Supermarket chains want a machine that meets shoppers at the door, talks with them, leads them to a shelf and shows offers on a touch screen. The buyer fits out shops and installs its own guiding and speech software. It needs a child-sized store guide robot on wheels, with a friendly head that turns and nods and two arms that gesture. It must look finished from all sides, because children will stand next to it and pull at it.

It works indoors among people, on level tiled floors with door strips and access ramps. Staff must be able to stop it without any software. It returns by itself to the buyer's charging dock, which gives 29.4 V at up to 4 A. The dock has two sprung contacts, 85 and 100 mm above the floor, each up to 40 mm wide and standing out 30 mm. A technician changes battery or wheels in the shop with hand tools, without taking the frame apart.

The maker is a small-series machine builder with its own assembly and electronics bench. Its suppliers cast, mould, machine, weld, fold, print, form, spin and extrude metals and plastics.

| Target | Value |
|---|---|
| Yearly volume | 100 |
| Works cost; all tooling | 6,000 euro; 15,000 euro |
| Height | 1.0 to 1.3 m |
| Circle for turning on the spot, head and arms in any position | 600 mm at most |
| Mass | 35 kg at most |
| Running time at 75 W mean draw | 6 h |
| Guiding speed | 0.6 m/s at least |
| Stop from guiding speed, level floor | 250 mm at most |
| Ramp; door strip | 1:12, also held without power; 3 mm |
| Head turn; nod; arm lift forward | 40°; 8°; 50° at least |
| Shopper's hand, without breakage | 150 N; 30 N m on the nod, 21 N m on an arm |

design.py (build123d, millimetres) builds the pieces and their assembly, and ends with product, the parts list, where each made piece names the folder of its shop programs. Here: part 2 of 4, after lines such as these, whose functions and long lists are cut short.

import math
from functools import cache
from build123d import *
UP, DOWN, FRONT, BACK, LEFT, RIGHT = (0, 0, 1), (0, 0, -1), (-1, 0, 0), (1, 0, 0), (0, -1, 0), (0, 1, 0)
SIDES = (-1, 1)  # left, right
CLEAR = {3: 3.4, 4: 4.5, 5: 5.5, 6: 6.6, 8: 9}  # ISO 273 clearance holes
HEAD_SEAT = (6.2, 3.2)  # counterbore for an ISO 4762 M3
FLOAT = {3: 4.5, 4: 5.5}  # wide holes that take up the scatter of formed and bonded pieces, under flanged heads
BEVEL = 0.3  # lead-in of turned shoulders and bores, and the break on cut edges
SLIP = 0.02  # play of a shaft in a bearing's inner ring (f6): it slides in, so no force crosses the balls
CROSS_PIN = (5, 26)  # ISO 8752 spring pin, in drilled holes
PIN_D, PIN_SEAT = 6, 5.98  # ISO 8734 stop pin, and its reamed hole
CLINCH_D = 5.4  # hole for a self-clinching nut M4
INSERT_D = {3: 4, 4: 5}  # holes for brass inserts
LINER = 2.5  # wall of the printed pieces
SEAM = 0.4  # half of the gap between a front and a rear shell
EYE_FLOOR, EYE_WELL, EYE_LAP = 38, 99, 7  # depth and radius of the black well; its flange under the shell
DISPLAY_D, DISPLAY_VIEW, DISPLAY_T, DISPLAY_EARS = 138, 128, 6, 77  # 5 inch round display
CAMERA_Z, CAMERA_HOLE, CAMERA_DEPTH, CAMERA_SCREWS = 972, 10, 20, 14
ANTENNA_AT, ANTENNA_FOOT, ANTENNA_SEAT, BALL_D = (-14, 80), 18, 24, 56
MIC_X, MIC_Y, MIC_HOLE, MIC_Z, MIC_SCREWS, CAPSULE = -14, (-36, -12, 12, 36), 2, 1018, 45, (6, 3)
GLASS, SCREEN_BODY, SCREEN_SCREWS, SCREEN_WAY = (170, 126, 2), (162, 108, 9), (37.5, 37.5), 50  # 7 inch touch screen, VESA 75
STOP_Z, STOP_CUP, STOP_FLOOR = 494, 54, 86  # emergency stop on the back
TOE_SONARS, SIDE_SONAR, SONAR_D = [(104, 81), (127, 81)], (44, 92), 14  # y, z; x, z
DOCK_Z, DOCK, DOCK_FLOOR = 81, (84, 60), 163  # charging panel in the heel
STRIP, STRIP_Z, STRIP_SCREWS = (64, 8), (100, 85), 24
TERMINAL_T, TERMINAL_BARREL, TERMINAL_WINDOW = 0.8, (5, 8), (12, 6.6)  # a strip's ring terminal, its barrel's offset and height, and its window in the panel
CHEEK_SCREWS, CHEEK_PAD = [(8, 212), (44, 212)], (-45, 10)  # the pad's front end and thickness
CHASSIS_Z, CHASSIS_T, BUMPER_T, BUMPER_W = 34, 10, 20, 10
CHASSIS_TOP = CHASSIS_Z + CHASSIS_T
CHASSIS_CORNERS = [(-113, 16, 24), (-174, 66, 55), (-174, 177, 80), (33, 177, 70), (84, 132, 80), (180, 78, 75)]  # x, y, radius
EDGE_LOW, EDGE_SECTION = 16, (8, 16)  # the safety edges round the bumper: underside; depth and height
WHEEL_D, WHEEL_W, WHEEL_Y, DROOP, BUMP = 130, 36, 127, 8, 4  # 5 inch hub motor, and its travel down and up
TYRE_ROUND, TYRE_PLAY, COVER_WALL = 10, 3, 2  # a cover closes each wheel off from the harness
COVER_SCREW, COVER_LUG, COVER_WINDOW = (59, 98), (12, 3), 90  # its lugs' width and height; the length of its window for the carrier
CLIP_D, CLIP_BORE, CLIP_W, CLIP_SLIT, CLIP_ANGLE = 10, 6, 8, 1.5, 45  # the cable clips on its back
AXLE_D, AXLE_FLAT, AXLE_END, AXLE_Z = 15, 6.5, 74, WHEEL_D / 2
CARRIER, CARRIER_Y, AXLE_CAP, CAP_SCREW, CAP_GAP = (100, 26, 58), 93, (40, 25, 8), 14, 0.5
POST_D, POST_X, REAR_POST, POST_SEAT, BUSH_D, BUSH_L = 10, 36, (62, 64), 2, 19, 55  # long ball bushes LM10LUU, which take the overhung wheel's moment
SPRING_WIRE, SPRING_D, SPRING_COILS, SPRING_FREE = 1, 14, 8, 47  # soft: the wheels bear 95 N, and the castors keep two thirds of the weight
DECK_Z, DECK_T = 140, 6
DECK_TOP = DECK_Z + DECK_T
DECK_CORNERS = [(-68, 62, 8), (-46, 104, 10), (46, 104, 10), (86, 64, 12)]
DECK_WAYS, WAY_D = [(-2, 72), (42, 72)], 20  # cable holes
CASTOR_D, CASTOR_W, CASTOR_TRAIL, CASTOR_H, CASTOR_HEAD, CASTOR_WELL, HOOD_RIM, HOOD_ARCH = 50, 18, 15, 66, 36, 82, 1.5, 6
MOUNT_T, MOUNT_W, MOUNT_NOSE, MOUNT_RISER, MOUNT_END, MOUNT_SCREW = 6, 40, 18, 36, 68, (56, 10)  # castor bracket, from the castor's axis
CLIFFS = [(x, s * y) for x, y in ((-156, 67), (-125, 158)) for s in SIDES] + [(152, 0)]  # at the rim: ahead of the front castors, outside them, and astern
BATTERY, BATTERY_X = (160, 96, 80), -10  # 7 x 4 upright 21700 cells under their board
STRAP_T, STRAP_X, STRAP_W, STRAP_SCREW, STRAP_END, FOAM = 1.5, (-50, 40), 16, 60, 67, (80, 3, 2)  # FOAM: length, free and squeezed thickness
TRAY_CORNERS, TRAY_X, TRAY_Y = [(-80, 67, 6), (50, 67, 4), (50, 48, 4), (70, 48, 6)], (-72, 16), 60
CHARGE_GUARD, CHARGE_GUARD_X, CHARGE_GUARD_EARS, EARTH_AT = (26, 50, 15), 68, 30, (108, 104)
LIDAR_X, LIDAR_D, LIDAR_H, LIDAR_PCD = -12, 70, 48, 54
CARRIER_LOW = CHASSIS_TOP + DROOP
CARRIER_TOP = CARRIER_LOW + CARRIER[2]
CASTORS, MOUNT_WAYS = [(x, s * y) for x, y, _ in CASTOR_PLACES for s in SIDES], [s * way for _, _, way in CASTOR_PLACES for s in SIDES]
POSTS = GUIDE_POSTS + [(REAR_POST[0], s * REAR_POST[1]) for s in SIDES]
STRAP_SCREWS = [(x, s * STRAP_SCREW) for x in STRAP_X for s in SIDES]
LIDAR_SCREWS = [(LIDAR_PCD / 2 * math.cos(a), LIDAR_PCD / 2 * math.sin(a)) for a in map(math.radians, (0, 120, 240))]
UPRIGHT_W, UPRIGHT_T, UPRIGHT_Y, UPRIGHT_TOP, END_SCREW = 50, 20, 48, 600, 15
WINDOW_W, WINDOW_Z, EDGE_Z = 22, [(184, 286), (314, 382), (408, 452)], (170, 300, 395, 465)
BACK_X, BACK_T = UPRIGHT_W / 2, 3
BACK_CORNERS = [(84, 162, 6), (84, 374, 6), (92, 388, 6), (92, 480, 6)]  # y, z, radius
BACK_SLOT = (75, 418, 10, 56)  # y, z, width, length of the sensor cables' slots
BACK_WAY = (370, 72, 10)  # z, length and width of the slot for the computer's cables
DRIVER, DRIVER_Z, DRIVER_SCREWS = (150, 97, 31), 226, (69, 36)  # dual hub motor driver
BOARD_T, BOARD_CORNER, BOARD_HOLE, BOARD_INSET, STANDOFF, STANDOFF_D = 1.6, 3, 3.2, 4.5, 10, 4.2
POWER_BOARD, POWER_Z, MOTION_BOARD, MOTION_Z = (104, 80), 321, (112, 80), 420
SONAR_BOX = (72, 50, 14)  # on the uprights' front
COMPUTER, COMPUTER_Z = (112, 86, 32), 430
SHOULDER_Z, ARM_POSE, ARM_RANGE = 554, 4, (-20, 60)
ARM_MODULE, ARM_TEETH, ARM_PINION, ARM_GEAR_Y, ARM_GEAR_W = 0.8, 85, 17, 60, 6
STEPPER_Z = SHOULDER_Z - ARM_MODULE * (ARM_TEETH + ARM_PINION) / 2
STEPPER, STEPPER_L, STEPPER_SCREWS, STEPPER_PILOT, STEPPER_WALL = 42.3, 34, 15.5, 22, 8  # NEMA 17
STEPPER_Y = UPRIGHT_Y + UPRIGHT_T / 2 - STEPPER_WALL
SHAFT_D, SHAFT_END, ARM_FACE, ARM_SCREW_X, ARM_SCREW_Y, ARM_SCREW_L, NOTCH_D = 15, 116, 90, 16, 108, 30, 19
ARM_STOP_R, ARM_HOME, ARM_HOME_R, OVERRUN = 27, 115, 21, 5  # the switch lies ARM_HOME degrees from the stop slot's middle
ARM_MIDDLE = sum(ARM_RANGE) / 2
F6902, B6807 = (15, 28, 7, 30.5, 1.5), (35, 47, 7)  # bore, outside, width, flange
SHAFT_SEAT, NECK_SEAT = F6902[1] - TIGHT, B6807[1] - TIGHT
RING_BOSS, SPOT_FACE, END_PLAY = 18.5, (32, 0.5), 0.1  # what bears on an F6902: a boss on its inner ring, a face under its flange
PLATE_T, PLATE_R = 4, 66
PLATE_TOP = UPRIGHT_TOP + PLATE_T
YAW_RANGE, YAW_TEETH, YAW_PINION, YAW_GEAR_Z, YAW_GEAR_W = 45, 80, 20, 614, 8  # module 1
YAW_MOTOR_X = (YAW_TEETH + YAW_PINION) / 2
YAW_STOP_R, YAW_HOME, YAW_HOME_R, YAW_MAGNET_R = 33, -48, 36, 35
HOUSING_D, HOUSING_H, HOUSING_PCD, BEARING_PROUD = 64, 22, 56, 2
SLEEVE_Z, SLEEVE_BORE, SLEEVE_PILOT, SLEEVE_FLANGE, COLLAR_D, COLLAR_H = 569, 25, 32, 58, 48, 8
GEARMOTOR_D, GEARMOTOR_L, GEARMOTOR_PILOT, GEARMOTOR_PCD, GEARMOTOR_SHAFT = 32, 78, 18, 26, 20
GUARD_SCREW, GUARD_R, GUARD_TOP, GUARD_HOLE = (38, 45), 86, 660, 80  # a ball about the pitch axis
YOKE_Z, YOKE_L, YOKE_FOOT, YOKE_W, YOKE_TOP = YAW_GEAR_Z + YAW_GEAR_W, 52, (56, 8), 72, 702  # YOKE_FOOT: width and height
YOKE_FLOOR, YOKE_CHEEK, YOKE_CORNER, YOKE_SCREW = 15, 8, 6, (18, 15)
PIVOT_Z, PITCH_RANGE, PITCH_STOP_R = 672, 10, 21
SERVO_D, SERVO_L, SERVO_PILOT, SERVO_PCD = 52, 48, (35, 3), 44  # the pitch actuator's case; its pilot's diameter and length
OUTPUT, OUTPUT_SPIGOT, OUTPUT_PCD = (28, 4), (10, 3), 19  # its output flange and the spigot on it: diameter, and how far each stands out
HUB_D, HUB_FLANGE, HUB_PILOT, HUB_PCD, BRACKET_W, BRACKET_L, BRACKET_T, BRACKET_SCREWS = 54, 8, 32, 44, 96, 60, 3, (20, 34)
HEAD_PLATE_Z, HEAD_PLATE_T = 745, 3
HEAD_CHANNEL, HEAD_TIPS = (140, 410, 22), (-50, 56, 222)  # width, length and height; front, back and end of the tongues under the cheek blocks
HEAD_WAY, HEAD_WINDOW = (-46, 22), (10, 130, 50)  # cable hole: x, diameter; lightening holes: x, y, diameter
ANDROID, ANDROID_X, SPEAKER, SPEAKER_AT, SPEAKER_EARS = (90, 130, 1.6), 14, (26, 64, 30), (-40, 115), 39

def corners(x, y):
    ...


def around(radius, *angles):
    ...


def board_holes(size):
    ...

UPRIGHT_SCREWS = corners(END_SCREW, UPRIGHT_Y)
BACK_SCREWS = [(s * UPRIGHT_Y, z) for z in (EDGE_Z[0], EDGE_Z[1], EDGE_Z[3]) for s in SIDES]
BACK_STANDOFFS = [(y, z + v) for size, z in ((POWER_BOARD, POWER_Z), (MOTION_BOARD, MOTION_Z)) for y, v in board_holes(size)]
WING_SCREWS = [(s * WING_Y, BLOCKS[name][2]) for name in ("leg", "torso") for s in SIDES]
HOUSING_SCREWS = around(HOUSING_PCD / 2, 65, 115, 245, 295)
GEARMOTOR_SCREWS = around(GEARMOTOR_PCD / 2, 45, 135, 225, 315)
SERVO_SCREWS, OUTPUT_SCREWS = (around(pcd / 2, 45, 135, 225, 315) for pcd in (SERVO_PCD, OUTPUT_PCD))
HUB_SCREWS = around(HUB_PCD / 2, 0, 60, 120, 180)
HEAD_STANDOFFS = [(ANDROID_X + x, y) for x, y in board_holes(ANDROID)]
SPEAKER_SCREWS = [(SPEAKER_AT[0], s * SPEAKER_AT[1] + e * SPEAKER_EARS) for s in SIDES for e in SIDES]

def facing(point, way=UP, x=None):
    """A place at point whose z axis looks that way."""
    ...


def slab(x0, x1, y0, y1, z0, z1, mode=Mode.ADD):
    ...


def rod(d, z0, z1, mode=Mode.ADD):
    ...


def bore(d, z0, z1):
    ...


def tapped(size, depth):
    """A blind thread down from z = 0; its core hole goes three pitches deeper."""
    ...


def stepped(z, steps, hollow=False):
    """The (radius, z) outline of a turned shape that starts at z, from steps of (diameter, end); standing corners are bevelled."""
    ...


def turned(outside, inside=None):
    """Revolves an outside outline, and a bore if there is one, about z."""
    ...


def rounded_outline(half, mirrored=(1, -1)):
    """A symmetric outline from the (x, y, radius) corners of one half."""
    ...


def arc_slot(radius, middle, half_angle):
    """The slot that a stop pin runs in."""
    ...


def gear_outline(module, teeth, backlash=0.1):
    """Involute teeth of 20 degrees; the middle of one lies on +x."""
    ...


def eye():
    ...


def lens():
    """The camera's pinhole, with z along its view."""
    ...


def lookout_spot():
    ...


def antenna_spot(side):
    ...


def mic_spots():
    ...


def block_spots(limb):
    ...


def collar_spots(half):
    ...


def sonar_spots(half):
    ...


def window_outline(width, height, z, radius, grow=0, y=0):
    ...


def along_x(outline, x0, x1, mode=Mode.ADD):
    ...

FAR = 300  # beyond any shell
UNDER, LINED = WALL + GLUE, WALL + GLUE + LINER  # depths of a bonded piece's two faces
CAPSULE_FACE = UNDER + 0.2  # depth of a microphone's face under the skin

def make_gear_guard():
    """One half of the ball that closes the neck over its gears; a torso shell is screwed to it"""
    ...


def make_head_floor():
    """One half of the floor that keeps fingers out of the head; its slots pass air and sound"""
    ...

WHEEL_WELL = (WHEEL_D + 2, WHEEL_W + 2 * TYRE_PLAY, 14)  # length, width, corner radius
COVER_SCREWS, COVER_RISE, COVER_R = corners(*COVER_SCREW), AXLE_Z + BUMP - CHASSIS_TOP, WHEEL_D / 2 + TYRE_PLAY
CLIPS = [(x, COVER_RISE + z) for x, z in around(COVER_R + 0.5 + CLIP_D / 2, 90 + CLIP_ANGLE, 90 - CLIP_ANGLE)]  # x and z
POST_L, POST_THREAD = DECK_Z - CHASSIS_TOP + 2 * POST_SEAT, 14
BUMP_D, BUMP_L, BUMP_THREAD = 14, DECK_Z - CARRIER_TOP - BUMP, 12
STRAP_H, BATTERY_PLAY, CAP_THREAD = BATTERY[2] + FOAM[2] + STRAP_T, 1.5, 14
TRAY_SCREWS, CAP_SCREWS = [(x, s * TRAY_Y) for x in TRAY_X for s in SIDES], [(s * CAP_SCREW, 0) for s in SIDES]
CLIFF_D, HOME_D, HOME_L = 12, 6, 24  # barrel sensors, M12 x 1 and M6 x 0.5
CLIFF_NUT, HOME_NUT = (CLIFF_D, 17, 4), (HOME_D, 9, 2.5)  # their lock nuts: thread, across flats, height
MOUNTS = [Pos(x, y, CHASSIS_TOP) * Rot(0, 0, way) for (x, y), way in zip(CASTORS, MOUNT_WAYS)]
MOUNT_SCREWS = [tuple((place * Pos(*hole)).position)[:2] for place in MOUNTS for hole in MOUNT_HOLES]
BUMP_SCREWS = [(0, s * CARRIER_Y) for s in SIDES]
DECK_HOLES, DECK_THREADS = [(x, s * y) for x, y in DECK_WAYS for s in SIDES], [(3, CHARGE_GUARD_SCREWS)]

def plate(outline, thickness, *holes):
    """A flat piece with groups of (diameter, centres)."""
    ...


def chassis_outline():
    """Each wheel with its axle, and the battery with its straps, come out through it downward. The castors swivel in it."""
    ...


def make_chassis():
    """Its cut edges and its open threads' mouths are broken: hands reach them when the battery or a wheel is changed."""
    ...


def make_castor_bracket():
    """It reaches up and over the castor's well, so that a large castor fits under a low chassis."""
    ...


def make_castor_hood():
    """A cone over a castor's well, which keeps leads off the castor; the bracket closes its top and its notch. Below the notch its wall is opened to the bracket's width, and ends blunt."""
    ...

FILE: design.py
def wheel_room(grow):
    """The room above the chassis that the right wheel needs in all its travel."""
    with BuildPart() as room:
        with BuildSketch(Plane.XZ):
            SlotOverall(2 * (COVER_RISE + COVER_R + grow), 2 * (COVER_R + grow), rotation=90)
        extrude(amount=WHEEL_WELL[1] / 2 + grow, both=True)
        fillet(room.edges().group_by(Axis.Y)[-1], TYRE_ROUND + TYRE_PLAY + grow)
        split(bisect_by=Plane.XY)
    return room.part


def make_wheel_cover():
    """The right one. The carrier fills the window in its inner wall, and the leads that cross the wheel lie in the clips on its back."""
    (x, y), (wide, high), inside = COVER_SCREW, COVER_LUG, -WHEEL_WELL[1] / 2
    with BuildPart() as cover:
        add(wheel_room(COVER_WALL))
        with Locations(*[facing((u, 0, z), RIGHT, (u, 0, z - COVER_RISE)) for u, z in CLIPS]):
            rod(CLIP_D, -CLIP_W / 2, CLIP_W / 2)
            bore(CLIP_BORE, -CLIP_W / 2, CLIP_W / 2)
            slab(0, CLIP_D, -CLIP_SLIT / 2, CLIP_SLIT / 2, -CLIP_W / 2, CLIP_W / 2, Mode.SUBTRACT)
        with Locations(*[(s * x, y - WHEEL_Y) for s in SIDES]):
            rod(wide, 0, high)
            slab(-wide / 2, wide / 2, 0, inside + WHEEL_Y - y, 0, high)
            bore(CLEAR[4], 0, high)
        add(wheel_room(0), mode=Mode.SUBTRACT)
        slab(-COVER_WINDOW / 2, COVER_WINDOW / 2, inside - COVER_WALL, inside, 0, CARRIER_TOP + BUMP + 1 - CHASSIS_TOP, Mode.SUBTRACT)
    return cover.part


def bumper_outline():
    with BuildSketch() as outline:
        add(rounded_outline(CHASSIS_CORNERS))
        offset(amount=-BUMPER_W, mode=Mode.SUBTRACT)
        add(chassis_outline(), mode=Mode.INTERSECT)
        with Locations(*CLIFFS):
            Circle(CLIFF_D / 2 + 0.5, mode=Mode.SUBTRACT)
    return outline.sketch


def make_bumper():
    return plate(bumper_outline(), BUMPER_T)


def carrier_outline():
    with BuildSketch() as outline:
        SlotOverall(*CARRIER[:2])
    return outline.sketch


CARRIER_BORES, BUSH_SEAT, POST_WAY = [(s * POST_X, 0) for s in SIDES], BUSH_L + 0.5, POST_D + 1
CAP_SLOT, AXLE_SEAT = (AXLE_CAP[0] + 1, CAP_GAP - AXLE_FLAT), (20.3, AXLE_D + 0.2)  # width and ceiling; height and width


def axle_seat():
    """In x and z; it is open downward."""
    with BuildSketch() as seat:
        with Locations((0, (AXLE_D - AXLE_SEAT[0]) / 2)):
            SlotOverall(*AXLE_SEAT, rotation=90)
    return seat.sketch


def make_wheel_carrier():
    """Each slides by itself under its own two springs, so its wheel follows the floor. The axle goes in from below, and a cap clamps its flat."""
    low, high, (width, ceiling) = CARRIER_LOW - AXLE_Z, CARRIER_TOP - AXLE_Z, CAP_SLOT
    with BuildPart() as carrier:
        extrude(Plane.XY.offset(low) * carrier_outline(), CARRIER[2])
        with Locations(*CARRIER_BORES):
            bore(BUSH_D, low, low + BUSH_SEAT)
            bore(POST_WAY, low, high)
        chamfer([e for e in carrier.edges().group_by(Axis.Z)[0].filter_by(GeomType.CIRCLE) if abs(e.radius - BUSH_D / 2) < 0.01], BEVEL)
        slab(-width / 2, width / 2, -CARRIER[1], CARRIER[1], low, ceiling, Mode.SUBTRACT)
        extrude(Plane.XZ * axle_seat(), CARRIER[1], both=True, mode=Mode.SUBTRACT)
        with Locations(*[facing((x, y, ceiling), DOWN) for x, y in CAP_SCREWS]):
            tapped(6, CAP_THREAD)
    return carrier.part


def make_axle_cap():
    with BuildSketch() as outline:
        Rectangle(*AXLE_CAP[:2])
    return plate(outline.sketch, AXLE_CAP[2], (CLEAR[6], CAP_SCREWS))


POST_FIT = POST_D - 0.01  # linear shafting, g6
POST_OUT = stepped(0, [(POST_FIT, POST_L)])


def make_post():
    with BuildPart() as post:
        turned(POST_OUT)
        with Locations(facing((0, 0, POST_L)), facing((0, 0, 0), DOWN)):
            tapped(6, POST_THREAD)
    return post.part


def make_wheel_spring():
    with BuildPart() as spring:
        rod(SPRING_D, 0, DECK_Z - CARRIER_TOP)
        bore(SPRING_D - 2 * SPRING_WIRE, 0, DECK_Z - CARRIER_TOP)
    return spring.part


BUMP_OUT = stepped(0, [(BUMP_D, BUMP_L)])


def make_bump_stop():
    with BuildPart() as stop:
        turned(BUMP_OUT)
        with Locations((0, 0, BUMP_L)):
            tapped(5, BUMP_THREAD)
    return stop.part


def folded(points, thickness, plane, width):
    """A strip bent along a middle line of square corners; each inside radius is one thickness."""
    with BuildPart() as strip:
        with BuildSketch(plane):
            with BuildLine():
                FilletPolyline(*points, radius=1.5 * thickness)
                offset(amount=thickness / 2, side=Side.BOTH, kind=Kind.ARC)
            make_face()
        extrude(amount=width / 2, both=True)
    return strip.part


def make_battery_tray():
    return plate(rounded_outline(TRAY_CORNERS), CHASSIS_T, (CLEAR[5], TRAY_SCREWS), (4, STRAP_SCREWS))


def make_battery_strap():
    side, t = BATTERY[1] / 2 + STRAP_T / 2 + BATTERY_PLAY, STRAP_T
    half = [(2 * STRAP_END, t / 2), (side, t / 2), (side, STRAP_H - t / 2)]
    with BuildPart() as strap:
        add(folded(half + [(-y, z) for y, z in half[::-1]], t, Plane.YZ, STRAP_W))
        slab(-FAR, FAR, -STRAP_END, STRAP_END, -1, FAR, Mode.INTERSECT)
        with Locations(*[(0, s * STRAP_SCREW) for s in SIDES]):
            bore(CLEAR[4], 0, t)
    return strap.part


def make_deck():
    lidar = [(LIDAR_X + x, y) for x, y in LIDAR_SCREWS]
    with BuildPart() as deck:
        add(plate(rounded_outline(DECK_CORNERS), DECK_T, (CLEAR[6], POSTS + UPRIGHT_SCREWS), (CLEAR[5], BUMP_SCREWS), (CLEAR[3], lidar), (WAY_D, DECK_HOLES), *DECK_THREADS))
        with Locations(*POSTS):
            bore(POST_D, 0, POST_SEAT)
    return deck.part


STRIP_THREAD, STRIP_HOLES = 4.8, (-STRIP_SCREWS, 0, STRIP_SCREWS)  # the middle thread is the terminal's


def make_charging_strip():
    """Along y; its back is at z = 0."""
    with BuildPart() as strip:
        with BuildSketch(Plane.XZ):
            with Locations((0, STRIP[1] / 2)):
                RectangleRounded(STRIP[1], STRIP[1], 1)
        extrude(amount=STRIP[0] / 2, both=True)
        with Locations(*[facing((0, y, 0), DOWN) for y in STRIP_HOLES]):
            tapped(3, STRIP_THREAD)
    return strip.part


# Spine

END_THREADS, EDGE_THREAD, STOP_SLOT_DEPTH, STEPPER_POCKET = (13, 11), 8.5, 5, (43.5, 4.5)
ARM_SWEEP = ARM_RANGE[1] - ARM_MIDDLE + OVERRUN


def make_upright():
    """The right one, +y outward, with z counted from the floor."""
    half = UPRIGHT_T / 2
    with BuildPart() as upright:
        slab(-BACK_X, BACK_X, -half, half, DECK_TOP, UPRIGHT_TOP)
        with BuildSketch(Plane.XZ):
            for low, high in WINDOW_Z:
                with Locations((0, (low + high) / 2)):
                    SlotOverall(high - low, WINDOW_W, rotation=90)
        extrude(amount=half, both=True, mode=Mode.SUBTRACT)
        shoulder, motor = (Plane((0, half, z), x_dir=UP, z_dir=RIGHT) for z in (SHOULDER_Z, STEPPER_Z))
        with Locations(shoulder.location):
            bore(SHAFT_SEAT, 0, -UPRIGHT_T)
            bore(SPOT_FACE[0], 0, -SPOT_FACE[1])
            bore(SPOT_FACE[0], SPOT_FACE[1] - UPRIGHT_T, -UPRIGHT_T)
            with Locations(*around(ARM_HOME_R, ARM_HOME)):
                bore(HOME_D, 0, -UPRIGHT_T)
        chamfer([e for e in upright.edges().filter_by(GeomType.CIRCLE) if abs(e.radius - SHAFT_SEAT / 2) < 0.01], BEVEL)
        extrude(shoulder * arc_slot(ARM_STOP_R, 0, ARM_SWEEP), STOP_SLOT_DEPTH, dir=LEFT, mode=Mode.SUBTRACT)
        with BuildSketch(motor.offset(-STEPPER_WALL)):
            RectangleRounded(STEPPER_POCKET[0], STEPPER_POCKET[0], STEPPER_POCKET[1])
        extrude(amount=-UPRIGHT_T, mode=Mode.SUBTRACT)
        with Locations(motor.location):
            bore(STEPPER_PILOT + 0.1, 0, -STEPPER_WALL)
            with Locations(*corners(STEPPER_SCREWS, STEPPER_SCREWS)):
                bore(CLEAR[3], 0, -STEPPER_WALL)
                bore(HEAD_SEAT[0], 0, -HEAD_SEAT[1])
        for size, depth, z, way in ((6, END_THREADS[0], DECK_TOP, DOWN), (5, END_THREADS[1], UPRIGHT_TOP, UP)):
            with Locations(*[facing((s * END_SCREW, 0, z), way) for s in SIDES]):
                tapped(size, depth)
        with Locations(*[facing((s * BACK_X, 0, z), (s, 0, 0)) for z in EDGE_Z for s in SIDES]):
            tapped(4, EDGE_THREAD)
    return upright.part


def back_outline():
    """In y and z."""
    with BuildSketch() as outline:
        add(rounded_outline(BACK_CORNERS, (-1, 1)))
        with Locations(*[(s * BACK_SLOT[0], BACK_SLOT[1]) for s in SIDES]):
            SlotOverall(BACK_SLOT[3], BACK_SLOT[2], rotation=90, mode=Mode.SUBTRACT)
        with Locations((0, BACK_WAY[0])):
            SlotOverall(*BACK_WAY[1:], mode=Mode.SUBTRACT)
    return outline.sketch


DRIVER_HOLES = [(y, DRIVER_Z + z) for y, z in corners(*DRIVER_SCREWS)]


def make_back_plate():
    return plate(back_outline(), BACK_T, (CLEAR[4], BACK_SCREWS), (FLOAT[4], WING_SCREWS), (STANDOFF_D, BACK_STANDOFFS), (CLINCH_D, DRIVER_HOLES))


def make_board(size):
    with BuildSketch() as outline:
        RectangleRounded(*size, BOARD_CORNER)
    return plate(outline.sketch, BOARD_T, (BOARD_HOLE, board_holes(size)))


def make_power_board():
    return make_board(POWER_BOARD)


def make_motion_board():
    return make_board(MOTION_BOARD)


# Shoulder drive. Each piece lies along its axis z, with cross pins along x and set screws on +x

SHAFT_START = UPRIGHT_Y - UPRIGHT_T / 2 + SPOT_FACE[1] - F6902[4]  # y of the inner bearing's face
SHAFT_SPAN = 2 * (UPRIGHT_Y - SHAFT_START)
SHAFT_OUT = stepped(-2, [(RING_BOSS, 0), (SHAFT_D - SLIP, SHAFT_END - SHAFT_START - 0.5)])
ARM_HUB, ARM_PIN = (CROSS_PIN[1], 8.5), ARM_GEAR_W + 3.8
ARM_BOSS, SHAFT_PIN = SHAFT_START + SHAFT_SPAN + END_PLAY - ARM_GEAR_Y, ARM_GEAR_Y + ARM_PIN - SHAFT_START
ARM_GEAR_OUT = stepped(ARM_BOSS, [(RING_BOSS, 0), (ARM_MODULE * (ARM_TEETH + 2), ARM_GEAR_W), (ARM_HUB[0], ARM_GEAR_W + ARM_HUB[1])])
ARM_GEAR_IN = stepped(ARM_BOSS, [(SHAFT_D, ARM_GEAR_W + ARM_HUB[1])], True)
ARM_PINS = around(ARM_STOP_R, *(-s * ARM_MIDDLE for s in SIDES))  # one hole for the left arm, one for the right
ARM_MAGNETS = around(ARM_HOME_R, *(ARM_HOME - s * ARM_MIDDLE for s in SIDES))
MAGNET, MAGNET_SEAT = (4, 2), 4.1
PINIONS = {"arm": (ARM_MODULE, ARM_PINION, ARM_GEAR_W + 1, 11, 7, 5), "neck": (1, YAW_PINION, YAW_GEAR_W + 1, 14, 8, 6)}  # module, teeth, width, hub, its length, bore


def cross_hole(z):
    with Locations(facing((0, 0, z), BACK)):
        bore(CROSS_PIN[0], -CROSS_PIN[1], CROSS_PIN[1])


def set_screw_hole(size, z, reach, angle=0):
    with Locations(Rot(0, 0, angle) * facing((0, 0, z), BACK)):
        bore(size, 0, reach)


def cut_teeth(module, teeth, z0, z1):
    """Takes the gaps out of a turned blank."""
    with BuildSketch(Plane.XY.offset(z0)) as gaps:
        Circle(module * teeth)
        add(gear_outline(module, teeth), mode=Mode.SUBTRACT)
    extrude(gaps.sketch, z1 - z0, mode=Mode.SUBTRACT)


def magnet_seat():
    bore(MAGNET_SEAT, 0, MAGNET[1])
    with Locations((0, 0, MAGNET[1])):
        Cone(MAGNET_SEAT / 2, 0, 0.3 * MAGNET_SEAT, align=(Align.CENTER, Align.CENTER, Align.MIN), mode=Mode.SUBTRACT)


def make_shoulder_shaft():
    with BuildPart() as shaft:
        turned(SHAFT_OUT)
        cross_hole(SHAFT_PIN)
        with Locations(facing((0, 0, ARM_SCREW_Y - SHAFT_START), RIGHT)):
            bore(5, -SHAFT_D, SHAFT_D)
    return shaft.part


def make_shoulder_gear():
    with BuildPart() as gear:
        turned(ARM_GEAR_OUT, ARM_GEAR_IN)
        cut_teeth(ARM_MODULE, ARM_TEETH, 0, ARM_GEAR_W)
        cross_hole(ARM_PIN)
        with Locations(*ARM_PINS):
            bore(PIN_SEAT, 0, ARM_GEAR_W)
        with Locations(*ARM_MAGNETS):
            magnet_seat()
    return gear.part


def pinion_outlines(which):
    module, teeth, width, hub, length, hole = PINIONS[which]
    return stepped(0, [(module * (teeth + 2), width), (hub, width + length)]), stepped(0, [(hole, width + length)], True)


def make_pinion(which):
    module, teeth, width, hub, length, _ = PINIONS[which]
    with BuildPart() as pinion:
        turned(*pinion_outlines(which))
        cut_teeth(module, teeth, 0, width)
        set_screw_hole(3, width + length / 2, hub / 2)
    return pinion.part


# Neck yaw

HOUSING_Z, HOUSING_THREAD = UPRIGHT_TOP - HOUSING_H, 8
HOUSING_OUT = stepped(0, [(HOUSING_D, HOUSING_H)])
HOUSING_IN = stepped(0, [(NECK_SEAT, B6807[2]), (44, HOUSING_H + BEARING_PROUD - B6807[2]), (NECK_SEAT, HOUSING_H)], True)
FLANGE_T, PILOT_DEPTH, RING_SHOULDER = 4, 3.5, 38.5
SLEEVE_OUT = stepped(0, [(d, z - SLEEVE_Z) for d, z in (
    (B6807[0] - SLIP, UPRIGHT_TOP + BEARING_PROUD), (RING_SHOULDER, YAW_GEAR_Z - FLANGE_T), (SLEEVE_FLANGE, YAW_GEAR_Z), (SLEEVE_PILOT - 0.04, YOKE_Z + PILOT_DEPTH - 0.5))])
SLEEVE_IN = stepped(0, [(SLEEVE_BORE, SLEEVE_OUT[-1][1])], True)
COLLAR_OUT, COLLAR_IN = stepped(0, [(COLLAR_D, COLLAR_H - 1), (RING_SHOULDER, COLLAR_H)]), stepped(0, [(B6807[0], COLLAR_H)], True)
COLLAR_SET, COLLAR_ANGLES = 3.5, (135, 225)
YAW_GEAR_OUT, YAW_GEAR_IN = stepped(0, [(YAW_TEETH + 2, YAW_GEAR_W)]), stepped(0, [(SLEEVE_PILOT, YAW_GEAR_W)], True)
YOKE_SCREWS, GUARD_SCREWS = corners(*YOKE_SCREW), corners(*GUARD_SCREW)
YAW_MOTOR_SCREWS = [(YAW_MOTOR_X + x, y) for x, y in GEARMOTOR_SCREWS]
YAW_PIN, YAW_MAGNET, YAW_SWITCH = around(YAW_STOP_R, 180), around(YAW_MAGNET_R, YAW_HOME), around(YAW_HOME_R, YAW_HOME)


def shoulder_plate_outline():
    with BuildSketch() as outline:
        Circle(PLATE_R)
        Circle(B6807[1] / 2 + 0.15, mode=Mode.SUBTRACT)
        add(arc_slot(YAW_STOP_R, 180, YAW_RANGE + OVERRUN), mode=Mode.SUBTRACT)
        with Locations((YAW_MOTOR_X, 0)):
            Circle(GEARMOTOR_PILOT / 2 + 0.1, mode=Mode.SUBTRACT)
    return outline.sketch


def make_shoulder_plate():
    return plate(shoulder_plate_outline(), PLATE_T, (CLEAR[5], UPRIGHT_SCREWS), (CLEAR[3], HOUSING_SCREWS + YAW_MOTOR_SCREWS), (3, GUARD_SCREWS), (HOME_D, YAW_SWITCH))


def make_neck_housing():
    with BuildPart() as housing:
        turned(HOUSING_OUT, HOUSING_IN)
        with Locations(*[(x, y, HOUSING_H) for x, y in HOUSING_SCREWS]):
            tapped(3, HOUSING_THREAD)
    return housing.part


def make_neck_sleeve():
    with BuildPart() as sleeve:
        turned(SLEEVE_OUT, SLEEVE_IN)
        with Locations(*[(x, y, YAW_GEAR_Z - SLEEVE_Z) for x, y in YOKE_SCREWS]):
            bore(CLEAR[4], 0, -FLANGE_T)
    return sleeve.part


def make_neck_collar():
    with BuildPart() as collar:
        turned(COLLAR_OUT, COLLAR_IN)
        for angle in COLLAR_ANGLES:
            set_screw_hole(4, COLLAR_SET, COLLAR_D / 2, angle)
    return collar.part


def make_neck_gear():
    with BuildPart() as gear:
        turned(YAW_GEAR_OUT, YAW_GEAR_IN)
        cut_teeth(1, YAW_TEETH, 0, YAW_GEAR_W)
        for d, centres in ((CLEAR[4], YOKE_SCREWS), (PIN_SEAT, YAW_PIN)):
            with Locations(*centres):
                bore(d, 0, YAW_GEAR_W)
        with Locations(*YAW_MAGNET):
            magnet_seat()
    return gear.part


# Neck pitch

YOKE_H, YOKE_ROUND, YOKE_THREAD, CHEEK_Y = YOKE_TOP - YOKE_Z, 3, 9.5, YOKE_W / 2 - YOKE_CHEEK  # CHEEK_Y: the cheeks' inner faces
HUB_Y, HUB_FACE, HUB_END = CHEEK_Y + OUTPUT[1], BRACKET_W / 2, BRACKET_W / 2 + BRACKET_T  # the hubs' z is the distance from the middle
HUB_RIM = [(HUB_D, HUB_FACE), (HUB_PILOT - 0.04, HUB_END)]
HUB_OUT, HUB_IN = stepped(HUB_Y, [(OUTPUT[0], HUB_FACE - HUB_FLANGE)] + HUB_RIM), stepped(HUB_Y, [(OUTPUT_SPIGOT[0], HUB_END)], True)
PITCH_BEARING_Y, PIVOT_FLOAT, PITCH_PIN = YOKE_W / 2 + F6902[4], 0.5, 16
PIVOT_OUT = stepped(CHEEK_Y + 1, [(SHAFT_D - SLIP, PITCH_BEARING_Y + PIVOT_FLOAT), (RING_BOSS, HUB_FACE - HUB_FLANGE)] + HUB_RIM)
PIVOT_STOP = (0, PITCH_STOP_R)
BRACKET_H, BRACKET_END = HEAD_PLATE_Z - PIVOT_Z, 9


def yoke_outline():
    """Seen from the front, in y and z."""
    foot, flare = YOKE_FOOT[0] / 2, (YOKE_W - YOKE_FOOT[0]) / 2
    half = [(foot, 0), (foot, YOKE_FOOT[1]), (YOKE_W / 2, YOKE_FOOT[1] + flare), (YOKE_W / 2, YOKE_H)]
    with BuildSketch() as outline:
        Polygon(*half, *[(-y, z) for y, z in half[::-1]], align=None)
        fillet(outline.vertices().group_by(Axis.Y)[1], YOKE_CORNER + 3)
        fillet(outline.vertices().group_by(Axis.Y)[-1], YOKE_ROUND)
    return outline.sketch


def yoke_pocket():
    with BuildSketch() as pocket:
        with Locations((0, YOKE_FLOOR)):
            RectangleRounded(2 * CHEEK_Y, YOKE_H - YOKE_FLOOR + 2 * YOKE_CORNER + 2, YOKE_CORNER, align=(Align.CENTER, Align.MIN))
    return pocket.sketch

def make_neck_yoke():
    """A fork. The right cheek pilots the actuator; the left one holds a bearing, and has the slot of the stop pin."""
    right, left = (Plane((0, s * YOKE_W / 2, PIVOT_Z - YOKE_Z), x_dir=UP, z_dir=(0, s, 0)) for s in (1, -1))
    with BuildPart() as yoke:
        along_x(yoke_outline(), -YOKE_L / 2, YOKE_L / 2)
        along_x(yoke_pocket(), -YOKE_L / 2, YOKE_L / 2, Mode.SUBTRACT)
        bore(SLEEVE_PILOT, 0, PILOT_DEPTH)
        bore(SLEEVE_BORE, 0, YOKE_FLOOR + 1)
        with Locations(*[facing((x, y, 0), DOWN) for x, y in YOKE_SCREWS]):
            tapped(4, YOKE_THREAD)
        with Locations(right.location):
            bore(SERVO_PILOT[0], 0, -YOKE_CHEEK)
            with Locations(*SERVO_SCREWS):
                bore(CLEAR[4], 0, -YOKE_CHEEK)
        with Locations(left.location):
            bore(SHAFT_SEAT, 0, -YOKE_CHEEK)
        chamfer([e for e in yoke.edges().group_by(Axis.Y)[0].filter_by(GeomType.CIRCLE) if abs(e.radius - SHAFT_SEAT / 2) < 0.01], BEVEL)
        extrude(left * arc_slot(PITCH_STOP_R, 0, PITCH_RANGE), STOP_SLOT_DEPTH, dir=RIGHT, mode=Mode.SUBTRACT)
    return yoke.part


def make_pitch_hub():
    """It sits on the spigot of the actuator's output, and four screws hold it."""
    with BuildPart() as hub:
        turned(HUB_OUT, HUB_IN)
        for d, centres in ((4, HUB_SCREWS), (CLEAR[4], OUTPUT_SCREWS)):
            with Locations(*centres):
                bore(d, HUB_Y, HUB_END)
    return hub.part


def make_pitch_pivot():
    """It floats in its bearing, and so takes up the bent bracket's width. It carries the stop pin."""
    with BuildPart() as pivot:
        turned(PIVOT_OUT)
        for d, centres in ((4, HUB_SCREWS), (PIN_SEAT, [PIVOT_STOP])):
            with Locations(*centres):
                bore(d, HUB_FACE - HUB_FLANGE, HUB_FACE)
    return pivot.part


def bracket_leg():
    """In x and z about the pivot; its open slot drops over a hub's pilot."""
    with BuildSketch() as leg:
        with Locations((0, -BRACKET_END)):
            Rectangle(BRACKET_L, BRACKET_END + BRACKET_H + 1, align=(Align.CENTER, Align.MIN))
        with Locations((0, -HUB_PILOT / 2)):
            SlotCenterToCenter(HUB_PILOT, HUB_PILOT + 0.2, rotation=90, mode=Mode.SUBTRACT)
        fillet(leg.vertices().group_by(Axis.Y)[0], 4)
        with Locations(*HUB_SCREWS):
            Circle(CLEAR[4] / 2, mode=Mode.SUBTRACT)
    return leg.sketch


def make_tilt_bracket():
    side, top = (BRACKET_W + BRACKET_T) / 2, BRACKET_H - BRACKET_T / 2
    with BuildPart() as bracket:
        add(folded([(-side, -2 * BRACKET_END), (-side, top), (side, top), (side, -2 * BRACKET_END)], BRACKET_T, Plane.YZ, BRACKET_L))
        extrude(Plane.XZ * bracket_leg(), BRACKET_W, both=True, mode=Mode.INTERSECT)
        with Locations(*corners(*BRACKET_SCREWS)):
            bore(CLINCH_D, BRACKET_H - BRACKET_T, BRACKET_H)
    return bracket.part


CHEEK_HOLES = [(x, s * y) for s in SIDES for x, y in CHEEK_SCREWS]
HEAD_OPENINGS = [(HEAD_WAY[1], [(HEAD_WAY[0], 0)]), (HEAD_WINDOW[2], [(HEAD_WINDOW[0], s * HEAD_WINDOW[1]) for s in SIDES])]


def head_tongues():
    front, back, end = HEAD_TIPS
    with BuildSketch() as tongues:
        with Locations(((front + back) / 2, 0)):
            RectangleRounded(back - front, 2 * end, 6)
    return tongues.sketch


def make_head_plate():
    """A channel across the head: its flanges keep it from twisting under a hand on the forehead."""
    (wide, long, high), t = HEAD_CHANNEL, HEAD_PLATE_T
    side = (wide - t) / 2
    with BuildPart() as channel:
        add(folded([(-side, -2 * high), (-side, t / 2), (side, t / 2), (side, -2 * high)], t, Plane.XZ, long))
        slab(-FAR, FAR, -FAR, FAR, t - high, -FAR, Mode.SUBTRACT)
        extrude(head_tongues(), t)
        for d, centres in ((CLEAR[4], corners(*BRACKET_SCREWS)), (STANDOFF_D, HEAD_STANDOFFS), (CLINCH_D, CHEEK_HOLES), (3, SPEAKER_SCREWS), *HEAD_OPENINGS):
            with Locations(*centres):
                bore(d, 0, t)
    return channel.part


# Standard parts

def socket(across, top, depth):
    with BuildSketch(Plane.XY.offset(top)) as key:
        RegularPolygon(across / 2, 6, major_radius=False)
    extrude(key.sketch, -depth, mode=Mode.SUBTRACT)


def shank(size, length):
    return [(0.38 * size, -length), (size / 2, 0.12 * size - length)]


@cache
def make_cap_screw(size, length):  # ISO 4762
    head = {3: 5.5, 4: 7, 5: 8.5, 6: 10}[size] / 2
    with BuildPart() as screw:
        turned(shank(size, length) + [(size / 2, 0), (head, 0), (head, 0.9 * size), (0.9 * head, size)])
        socket({3: 2.5, 4: 3, 5: 4, 6: 5}[size], size, 0.55 * size)
    return screw.part


@cache
def make_button_screw(size, length):  # ISO 7380
    head, high = {3: 5.7, 4: 7.6, 5: 9.5, 6: 10.5}[size] / 2, 0.55 * size
    with BuildPart() as screw:
        turned(shank(size, length) + [(size / 2, 0), (head, 0), (head, 0.15 * high), (0.9 * head, 0.4 * high), (0.7 * head, 0.75 * high), (0.45 * head, high)])
        socket({3: 2, 4: 2.5, 5: 3, 6: 4}[size], high, 0.6 * high)
    return screw.part


@cache
def make_flange_screw(size, length):  # ISO 7380-2
    flange, collar, high = {3: 6.9, 4: 9.4}[size] / 2, 0.22 * size, 0.55 * size
    with BuildPart() as screw:
        turned(shank(size, length) + [(size / 2, 0), (flange, 0), (flange, 0.8 * collar), (0.87 * size, collar), (0.67 * size, 0.8 * high), (0.43 * size, high)])
        socket({3: 2, 4: 2.5}[size], high, 0.6 * high)
    return screw.part


@cache
def make_set_screw(size, length):  # ISO 4026
    with BuildPart() as screw:
        turned(shank(size, length) + [(size / 2, 0)])
        socket(size / 2, 0, 0.39 * length)
    return screw.part


@cache
def make_tapping_screw():  # ISO 7049, 2.9 x 9.5
    with BuildPart() as screw:
        turned([(0.3, -9.5), (1.45, -7.2), (1.45, 0), (2.75, 0), (2.75, 1.4), (1.8, 2.4)])
    return screw.part


@cache
def make_nut(size, across, high):
    with BuildPart() as nut:
        with BuildSketch():
            RegularPolygon(across / 2, 6, major_radius=False)
            Circle(size / 2, mode=Mode.SUBTRACT)
        extrude(amount=high)
    return nut.part


@cache
def make_lock_nut():  # ISO 7040 M8
    with BuildPart() as nut:
        add(make_nut(8, 13, 6.8))
        turned([(6.1, 6.8), (5.2, 9.2)], [(4, 6.8), (4, 9.2)])
    return nut.part


@cache
def make_clinch_nut():  # M4
    with BuildPart() as nut:
        rod(7.9, 0, 2)
        rod(CLINCH_D, -0.9, 0)
        bore(4, -0.9, 2)
    return nut.part


@cache
def make_spring_pin():  # ISO 8752, as it sits in its hole
    d, length = CROSS_PIN
    with BuildPart() as pin:
        turned(stepped(-length / 2, [(d + 0.04, length / 2)]), [(d / 2 - 1, -length / 2), (d / 2 - 1, length / 2)])
        slab(-0.2, 0.2, 0, d, -length, length, Mode.SUBTRACT)
    return pin.part


@cache
def make_grommet(length, width, sheet, wall):
    """It lines a hole or slot in a sheet that stands on z = 0."""
    with BuildPart() as grommet:
        for z, high, grow, mode in ((-wall, wall, wall, Mode.ADD), (0, sheet, 0, Mode.ADD), (sheet, wall, wall, Mode.ADD), (-wall, sheet + 2 * wall, -wall, Mode.SUBTRACT)):
            extrude(Plane.XY.offset(z) * window_outline(length, width, 0, width / 2, grow), high, mode=mode)
    return grommet.part


@cache
def make_dowel(length):  # ISO 8734 m6
    with BuildPart() as pin:
        rod(PIN_D + 0.01, 0, length)
        chamfer(pin.edges().filter_by(GeomType.CIRCLE), 0.4)
    return pin.part


@cache
def make_sleeve(outside, inside, z0, z1):
    """A bush, insert or standoff; without a bore, a magnet."""
    with BuildPart() as sleeve:
        rod(outside, z0, z1)
        if inside:
            bore(inside, z0, z1)
    return sleeve.part


@cache
def make_ring(bearing, outer):
    """One ring of a deep-groove ball bearing; a flange lies at z = 0. The row of balls is a ridge in the outer ring"""
    inside, outside, width, *flange = bearing
    middle = inside / 2 + 0.1625 * (outside - inside)
    race = [(middle, 0), (middle, width / 2 - 1), (middle - 0.8, width / 2), (middle, width / 2 + 1), (middle, width)]
    with BuildPart() as ring:
        if outer:
            turned(stepped(0, [tuple(flange)] * bool(flange) + [(outside, width)]), [(r + 0.1, z) for r, z in race])
        else:
            turned(race, stepped(0, [(inside, width)], True))
    return ring.part


# Bought units, drawn to their outer sizes

def make_hub_stator():
    with BuildPart() as stator:
        rod(AXLE_D - 0.02, AXLE_END - WHEEL_Y, 13)
        rod(22, CARRIER_Y + CARRIER[1] / 2 - WHEEL_Y, 0)
        rod(96, -11, 11)
        slab(AXLE_FLAT, AXLE_D, -AXLE_D, AXLE_D, AXLE_END - WHEEL_Y, CARRIER_Y + CARRIER[1] / 2 - WHEEL_Y, Mode.SUBTRACT)
    return stator.part


def make_hub_wheel():
    with BuildPart() as wheel:
        rod(WHEEL_D, -WHEEL_W / 2, WHEEL_W / 2)
        fillet(wheel.edges().filter_by(GeomType.CIRCLE), TYRE_ROUND)
        for s in SIDES:
            bore(102, s * (WHEEL_W / 2 - 2.5), s * WHEEL_W / 2)
        bore(97, -12, 12)
        bore(22.1, -WHEEL_W / 2, 0)
        bore(AXLE_D + 0.1, 0, 13.5)
    return wheel.part


CASTOR_AXLE, CASTOR_STEM = (CASTOR_TRAIL, 0, CASTOR_D / 2 - CASTOR_H), 16


def make_castor_stem():
    with BuildPart() as stem:
        rod(8, -7, CASTOR_STEM)
        rod(CASTOR_HEAD, -4, 0)
    return stem.part


def make_castor_fork():
    inside = CASTOR_W / 2 + 0.5
    with BuildPart() as fork:
        rod(CASTOR_HEAD, -7.2, -4.1)
        for s in SIDES:
            with BuildSketch(Plane.XZ.offset(s * inside)):
                Polygon((-12, -5), (CASTOR_TRAIL - 4, CASTOR_AXLE[2] - 6), (CASTOR_TRAIL + 6, CASTOR_AXLE[2] - 6), (CASTOR_TRAIL + 6, -16), (12, -5), align=None)
            extrude(amount=2, dir=(0, -s, 0))
        with Locations(facing(CASTOR_AXLE, RIGHT)):
            rod(6, -inside - 2, inside + 2)
        bore(8.1, -8, 0)
    return fork.part


def make_castor_wheel():
    with BuildPart() as wheel:
        rod(CASTOR_D, -CASTOR_W / 2, CASTOR_W / 2)
        fillet(wheel.edges().filter_by(GeomType.CIRCLE), 4)
        bore(6.1, -CASTOR_W / 2, CASTOR_W / 2)
    return wheel.part


def make_safety_edge(half):
    """The front (-1) or rear (1) one, as it lies round the bumper."""
    with BuildPart() as edge:
        with BuildSketch():
            add(rounded_outline(CHASSIS_CORNERS))
            offset(amount=EDGE_SECTION[0])
        extrude(amount=EDGE_SECTION[1])
        fillet(edge.edges().filter_by(Axis.Z, reverse=True), 5)
        extrude(rounded_outline(CHASSIS_CORNERS), EDGE_SECTION[1], mode=Mode.SUBTRACT)
        slab(half * SEAM, -half * FAR, -FAR, FAR, -1, FAR, Mode.SUBTRACT)
    return edge.part


def make_battery():
    with BuildPart() as battery:
        Box(*BATTERY, align=(Align.CENTER, Align.CENTER, Align.MIN))
        chamfer(battery.edges(), 2)
    return battery.part


def make_battery_pad():
    return Box(STRAP_W, *FOAM[:2], align=(Align.CENTER, Align.CENTER, Align.MAX))


def make_charge_guard():
    long, wide, high = CHARGE_GUARD
    with BuildPart() as module:
        slab(-long / 2, long / 2, -wide / 2, wide / 2, 0, high)
        slab(-5, 5, -CHARGE_GUARD_EARS - 4, CHARGE_GUARD_EARS + 4, 0, 2)
        with Locations(*[(0, s * CHARGE_GUARD_EARS) for s in SIDES]):
            bore(CLEAR[3], 0, 2)
    return module.part


def make_earth_tag():
    with BuildPart() as tag:
        rod(8, 0, 1)
        slab(0, 14, -2, 2, 0, 1)
        slab(7, 14, -2, 2, 0, 4)
        bore(4.3, 0, 1)
    return tag.part


def make_strip_terminal():  # DIN 46234 3-1, with its barrel bent up
    out, high = TERMINAL_BARREL
    with BuildPart() as terminal:
        rod(6, 0, TERMINAL_T)
        slab(0, out, -1.5, 1.5, 0, TERMINAL_T)
        slab(out - TERMINAL_T, out, -1.5, 1.5, 0, 3)
        with Locations((out, 0)):
            rod(3.6, 3, high)
        bore(3.2, 0, TERMINAL_T)
    return terminal.part


def make_lidar():
    with BuildPart() as lidar:
        turned([(LIDAR_D / 2, 0), (LIDAR_D / 2, 22), (LIDAR_D / 2 - 2, 24), (LIDAR_D / 2 - 2, LIDAR_H - 3), (LIDAR_D / 2 - 5, LIDAR_H)])
        with Locations(*LIDAR_SCREWS):
            bore(3, 0, 6)
    return lidar.part


def make_barrel_sensor(d, length):
    """It looks along z from z = 0."""
    with BuildPart() as sensor:
        turned(stepped(-length, [(d, 0)]))
    return sensor.part


def make_wheel_driver():
    wide, high, deep = DRIVER
    with BuildPart() as driver:
        slab(-wide / 2, wide / 2, -high / 2, high / 2, 0, 3)
        slab(13 - wide / 2, wide / 2 - 13, -high / 2, high / 2, 0, deep - 5)
        with GridLocations(8, 1, 14, 1):
            slab(-1, 1, -high / 2, high / 2, 0, deep)
        with Locations(*corners(*DRIVER_SCREWS)):
            bore(CLEAR[4], 0, 3)
    return driver.part


COMPUTER_SCREWS = corners(UPRIGHT_Y, (EDGE_Z[3] - EDGE_Z[2]) / 2)


def make_computer():
    wide, high, deep = COMPUTER
    with BuildPart() as computer:
        slab(-wide / 2, wide / 2, -high / 2, high / 2, 0, 2)
        slab(14 - wide / 2, wide / 2 - 14, -high / 2, high / 2, 0, deep)
        bore(48, deep - 8, deep)
        rod(20, 0, deep - 1)
        with PolarLocations(16, 7):
            slab(-7, 7, -0.6, 0.6, deep - 8, deep - 1)
        with Locations(*COMPUTER_SCREWS):
            bore(CLEAR[4], 0, 2)
    return computer.part


SONAR_BOX_SCREWS = [(s * UPRIGHT_Y, 0) for s in SIDES]


def make_sonar_controller():
    wide, high, deep = SONAR_BOX
    with BuildPart() as box:
        slab(-wide / 2, wide / 2, -high / 2, high / 2, 0, deep)
        slab(-UPRIGHT_Y - 6, UPRIGHT_Y + 6, -12, 12, 0, 2)
        with Locations(*SONAR_BOX_SCREWS):
            bore(CLEAR[4], 0, 2)
    return box.part


def make_android_board():
    with BuildPart() as board:
        add(make_board(ANDROID[:2]))
        slab(-20, 20, -20, 20, BOARD_T, 5)
        with GridLocations(6, 1, 7, 1):
            slab(-0.8, 0.8, -20, 20, 5, 15)
        for y in (-36, -18, 0, 18, 36):
            slab(-ANDROID[0] / 2, 16 - ANDROID[0] / 2, y - 7, y + 7, BOARD_T, 13)
    return board.part


def make_speaker():
    deep, wide, high = SPEAKER
    with BuildPart() as speaker:
        slab(-deep / 2, deep / 2, -wide / 2, wide / 2, 0, high)
        slab(-5, 5, -SPEAKER_EARS - 5, SPEAKER_EARS + 5, 0, 2)
        with BuildSketch(Plane((-deep / 2, 0, high / 2), x_dir=LEFT, z_dir=FRONT)):
            SlotOverall(wide - 10, high - 6)
        extrude(amount=-2, mode=Mode.SUBTRACT)
        with Locations(*[(0, s * SPEAKER_EARS) for s in SIDES]):
            bore(CLEAR[3], 0, 2)
    return speaker.part


def make_eye_display():
    with BuildPart() as display:
        rod(DISPLAY_D, 0, -DISPLAY_T - 3)
        with PolarLocations(DISPLAY_EARS, 3, 90):
            slab(-12, 5, -5, 5, -DISPLAY_T, -DISPLAY_T - 3)
            bore(3.2, -DISPLAY_T, -DISPLAY_T - 3)
    return display.part


def make_camera():
    """Its lens is a cone with the pinhole at z = 0."""
    with BuildPart() as camera:
        turned([(7, -CAMERA_DEPTH), (7, -15), (6, -15), (6, -13), (1.5, 0)])
        slab(-CAMERA_SCREWS - 4, CAMERA_SCREWS + 4, -10, 10, -CAMERA_DEPTH, -CAMERA_DEPTH - BOARD_T)
        with Locations(*[(s * CAMERA_SCREWS, 0) for s in SIDES]):
            bore(3.2, 0, -CAMERA_DEPTH - BOARD_T)
    return camera.part


def make_microphones():
    with BuildPart() as array:
        slab(-7, 7, -MIC_SCREWS - 4, MIC_SCREWS + 4, 0, -BOARD_T)
        with Locations(*[(0, y) for y in MIC_Y]):
            slab(-2, 2, -2, 2, 0, 3)
        with Locations(*[(0, s * MIC_SCREWS) for s in SIDES]):
            bore(3.2, 0, -BOARD_T)
    return array.part


SCREEN_BACK = -GLASS[2] - SCREEN_BODY[2]


def make_screen():
    with BuildPart() as screen:
        with BuildSketch():
            RectangleRounded(*GLASS[:2], 3)
        extrude(amount=-GLASS[2])
        slab(-SCREEN_BODY[0] / 2, SCREEN_BODY[0] / 2, -SCREEN_BODY[1] / 2, SCREEN_BODY[1] / 2, 0, SCREEN_BACK)
        with Locations(*corners(*SCREEN_SCREWS)):
            bore(4, SCREEN_BACK, SCREEN_BACK + 6)
    return screen.part


def make_stepper():
    with BuildPart() as motor:
        slab(-STEPPER / 2, STEPPER / 2, -STEPPER / 2, STEPPER / 2, -STEPPER_L, 0)
        chamfer(motor.edges().filter_by(Axis.Z), 4)
        rod(STEPPER_PILOT, 0, 2)
        slab(-STEPPER / 2 - 6, 0, -8, 8, 1 - STEPPER_L, 9 - STEPPER_L)
        bore(5.05, 8 - STEPPER_L, 2)
        with Locations(*corners(STEPPER_SCREWS, STEPPER_SCREWS)):
            bore(3, 0, -4.5)
    return motor.part


def make_gearmotor():
    with BuildPart() as motor:
        turned(stepped(-GEARMOTOR_L, [(GEARMOTOR_D - 4, 12 - GEARMOTOR_L), (GEARMOTOR_D - 1, -34), (GEARMOTOR_D, 0), (GEARMOTOR_PILOT - 0.03, 2)]))
        bore(6.05, -31, 2)
        with Locations(*GEARMOTOR_SCREWS):
            bore(3, 0, -6)
    return motor.part


SERVO_THREAD, OUTPUT_DEPTH = 7, 10


def make_servo_case():
    """Its mounting face is at z = 0."""
    with BuildPart() as case:
        turned(stepped(-SERVO_L, [(SERVO_D, 0), (SERVO_PILOT[0] - 0.03, SERVO_PILOT[1])]))
        bore(OUTPUT[0] + 0.05, -OUTPUT_DEPTH - 0.05, SERVO_PILOT[1])
        with Locations(*SERVO_SCREWS):
            bore(4, 0, -SERVO_THREAD)
    return case.part


def make_servo_output():
    with BuildPart() as output:
        turned(stepped(-OUTPUT_DEPTH, [(OUTPUT[0], OUTPUT[1]), (OUTPUT_SPIGOT[0] - 0.02, OUTPUT[1] + OUTPUT_SPIGOT[1])]))
        with Locations(*OUTPUT_SCREWS):
            bore(4, OUTPUT[1], OUTPUT[1] - SERVO_THREAD)
    return output.part


def make_motor_shaft(d, length):
    with BuildPart() as shaft:
        turned(stepped(-24, [(d - 0.01, length)]))
        slab(d / 2 - 0.5, d, -d, d, 4, length, Mode.SUBTRACT)
    return shaft.part


def make_stop_button():
    with BuildPart() as button:
        turned([(10, -38), (10, -12), (11, -12), (11, 0), (14, 0), (14, 4), (8, 4), (8, 13), (18, 15), (18, 21), (14, 24), (6, 25.5)])
    return button.part


def make_rocker_switch():
    with BuildPart() as switch:
        slab(-3.9, 3.9, -2.4, 2.4, -17.1, -11)
        slab(-9.5, 9.5, -6.35, 6.35, -11, 0)
        slab(-10.5, 10.5, -7.5, 7.5, 0, 2)
        with BuildSketch(Plane.XZ):
            Polygon((-8.3, 2), (8.3, 2), (8.3, 5.1), (-8.3, 2.1), align=None)
        extrude(amount=5, both=True)
    return switch.part


def make_charging_socket():
    with BuildPart() as jack:
        turned([(3.25, -13), (3.25, -8), (4, -8), (4, 0), (5, 0), (5, 2)])
        bore(5.7, -7, 2)
        rod(2.1, -7, 1)
    return jack.part


if __name__ == "__main__":
    HERE = Location()
    BACK_PLATE = facing((BACK_X, 0, 0), BACK, RIGHT)
    BOARDS = {name: BACK_PLATE * Pos(0, z, STANDOFF) for name, z in (("power", POWER_Z), ("motion", MOTION_Z))}
    NAVIGATOR = facing((-BACK_X, 0, COMPUTER_Z), FRONT, LEFT)
    HEAD_PLATE = Pos(0, 0, HEAD_PLATE_Z)
    DOCK_FACE = facing((DOCK_FLOOR + 2, 0, 0), BACK, RIGHT)
    TERMINALS = [facing((DOCK_FLOOR + 2, 0, z), FRONT, (0, s, 0)) for s, z in zip(SIDES, STRIP_Z)]
    STOP = facing((STOP_FLOOR + 2, 0, STOP_Z), BACK, UP)
    DISPLAY, CAMERA, LOOKOUT = eye() * Pos(0, 0, -EYE_FLOOR - LINER), lens(), lookout_spot() * Pos(0, 0, -UNDER - 0.5)
    SONAR_CONTROLLER = facing((-BACK_X, 0, EDGE_Z[1]), FRONT, LEFT)
    YAW_MOTOR = Pos(YAW_MOTOR_X, 0, UPRIGHT_TOP)
    YAW_SHAFT = YAW_MOTOR * Rot(0, 0, 180 / YAW_PINION)
    YAW_PINION_AT = YAW_SHAFT * Pos(0, 0, YOKE_Z - 0.5 - UPRIGHT_TOP) * Rot(180, 0, 0)
    COLLAR = Pos(0, 0, HOUSING_Z - COLLAR_H)
    OVER = Rot(180, 0, 0)
    HALVES = [HERE, Rot(0, 0, 180)]  # front, rear

    def across(side, y, z, turn=0, x=UP):
        """A place on one side, with its z axis outward."""
        return facing((0, side * y, z), (0, side, 0), x) * Rot(0, 0, turn)

    def on(place, centres, z=0, flip=HERE):
        return [place * Pos(x, y, z) * flip for x, y in centres]

    def radial(place, z, top, angle=0):
        """A place at that radius, with its z axis outward."""
        return place * Rot(0, 0, angle) * facing((top, 0, z), BACK)

    WHEELS = [across(s, WHEEL_Y, AXLE_Z, x=DOWN) for s in SIDES]
    AXLE_CAPS = [Pos(0, s * CARRIER_Y, AXLE_Z - AXLE_FLAT - AXLE_CAP[2]) for s in SIDES]
    ARM_GEARS = [across(s, ARM_GEAR_Y, SHOULDER_Z, s * ARM_POSE) for s in SIDES]
    STEPPERS = [across(s, STEPPER_Y, STEPPER_Z) for s in SIDES]
    ROTORS = [place * Rot(0, 0, -s * ARM_POSE * ARM_TEETH / ARM_PINION) for s, place in zip(SIDES, STEPPERS)]
    ARM_PINIONS = [place * Pos(0, 0, ARM_GEAR_Y + ARM_GEAR_W + 0.5 - STEPPER_Y) * OVER for place in ROTORS]
    ARMS = Pos(0, 0, SHOULDER_Z) * Rot(0, ARM_POSE, 0)
    ARM_SCREWS = [ARMS * facing((ARM_SCREW_X, s * ARM_SCREW_Y, 0), BACK) for s in SIDES]
    ARM_SWITCHES = [on(across(s, ARM_GEAR_Y - 1.5, SHOULDER_Z), around(ARM_HOME_R, ARM_HOME))[0] for s in SIDES]
    SHOULDER_BEARINGS = [place for s in SIDES for place in (across(s, SHAFT_START, SHOULDER_Z), across(s, SHAFT_START + SHAFT_SPAN, SHOULDER_Z) * OVER)]
    NECK_BEARINGS = [Pos(0, 0, HOUSING_Z), Pos(0, 0, UPRIGHT_TOP + BEARING_PROUD - B6807[2])]
    PITCH_BEARING = across(-1, PITCH_BEARING_Y, PIVOT_Z) * OVER
    HUBS = [across(s, 0, PIVOT_Z, x=(-s, 0, 0)) for s in SIDES]  # the pivot, the hub
    SERVO = HUBS[1] * Pos(0, 0, CHEEK_Y)
    CROSS_PINS = [radial(p, ARM_PIN, 0) for p in ARM_GEARS]
    YAW_SWITCH_AT = Pos(*YAW_SWITCH[0], YAW_GEAR_Z - 1.5)
    HOME_NUTS = [on(across(s, UPRIGHT_Y - UPRIGHT_T / 2, SHOULDER_Z), around(ARM_HOME_R, ARM_HOME), flip=OVER)[0] for s in SIDES] + [Pos(*YAW_SWITCH[0], PLATE_TOP)]
    CLINCH_NUTS = on(BACK_PLATE, DRIVER_HOLES, 0, OVER) + on(HEAD_PLATE, corners(*BRACKET_SCREWS), -BRACKET_T, OVER) + on(HEAD_PLATE, CHEEK_HOLES, 0, OVER)
    CAPSULES = [place * Pos(0, 0, -CAPSULE_FACE) for place in mic_spots()]
    SONARS = [place * Pos(0, 0, -0.4) for place in sonar_spots(-1) + sonar_spots(1)]
    SHELL_SCREWS = block_spots("legs") + block_spots("torso") + block_spots("head") + collar_spots(-1) + collar_spots(1)
    ANTENNA_SEATS = [antenna_spot(s) * Pos(0, 0, -ANTENNA_SEAT) * OVER for s in SIDES]
    SONAR_L, CLIFF_L, CLIFF_Z = 13, 32, 26
    hub_stator, hub_wheel, carrier, post, spring, bump_stop = make_hub_stator(), make_hub_wheel(), make_wheel_carrier(), make_post(), make_wheel_spring(), make_bump_stop()
    castor_stem, castor_fork, castor_wheel, strap, strip = make_castor_stem(), make_castor_fork(), make_castor_wheel(), make_battery_strap(), make_charging_strip()
    upright, shaft, gear, pinion = make_upright(), make_shoulder_shaft(), make_shoulder_gear(), make_pinion("arm")
    cap, pad, guard, floor = make_axle_cap(), make_battery_pad(), make_gear_guard(), make_head_floor()
    stepper, rotor, mount, hood, cover = make_stepper(), make_motor_shaft(5, 18), make_castor_bracket(), make_castor_hood(), make_wheel_cover()
    speaker, sonar, cliff, home = make_speaker(), make_barrel_sensor(SONAR_D, SONAR_L), make_barrel_sensor(CLIFF_D, CLIFF_L), make_barrel_sensor(HOME_D, HOME_L)
    magnet, insert_m3, insert_m4, standoff = make_sleeve(MAGNET[0], 0, 0, MAGNET[1]), make_sleeve(INSERT_D[3], 3, -6, 0), make_sleeve(INSERT_D[4], 4, -8, 0), make_sleeve(STANDOFF_D, 3, 0, STANDOFF)

    assembly = Compound(children=[
        Pos(0, 0, CHASSIS_Z) * make_chassis(),  # Chassis-1
        Pos(0, 0, CHASSIS_Z - BUMPER_T) * make_bumper(),  # Bumper-1
        Pos(0, 0, EDGE_LOW) * make_safety_edge(-1),  # Front edge-1
        Pos(0, 0, EDGE_LOW) * make_safety_edge(1),  # Rear edge-1
        *[p * hood for p in MOUNTS],  # Castor hood
        *[p * mount for p in MOUNTS],  # Castor bracket
        *[p * make_button_screw(5, 16) for p in on(HERE, MOUNT_SCREWS, CHASSIS_TOP + MOUNT_T)],  # Castor bracket screw
        *[p * castor_stem for p in on(HERE, CASTORS, CASTOR_H)],  # Castor stem
        *[p * castor_fork for p in on(HERE, CASTORS, CASTOR_H)],  # Castor fork
        *[p * facing(CASTOR_AXLE, RIGHT) * castor_wheel for p in on(HERE, CASTORS, CASTOR_H)],  # Castor wheel
        *[p * make_lock_nut() for p in on(HERE, CASTORS, CASTOR_H + MOUNT_T)],  # Castor nut
        *[p * cliff for p in on(HERE, CLIFFS, CLIFF_Z, OVER)],  # Cliff sensor
        *[p * make_nut(*CLIFF_NUT) for p in on(HERE, CLIFFS, CHASSIS_TOP)],  # Cliff sensor nut
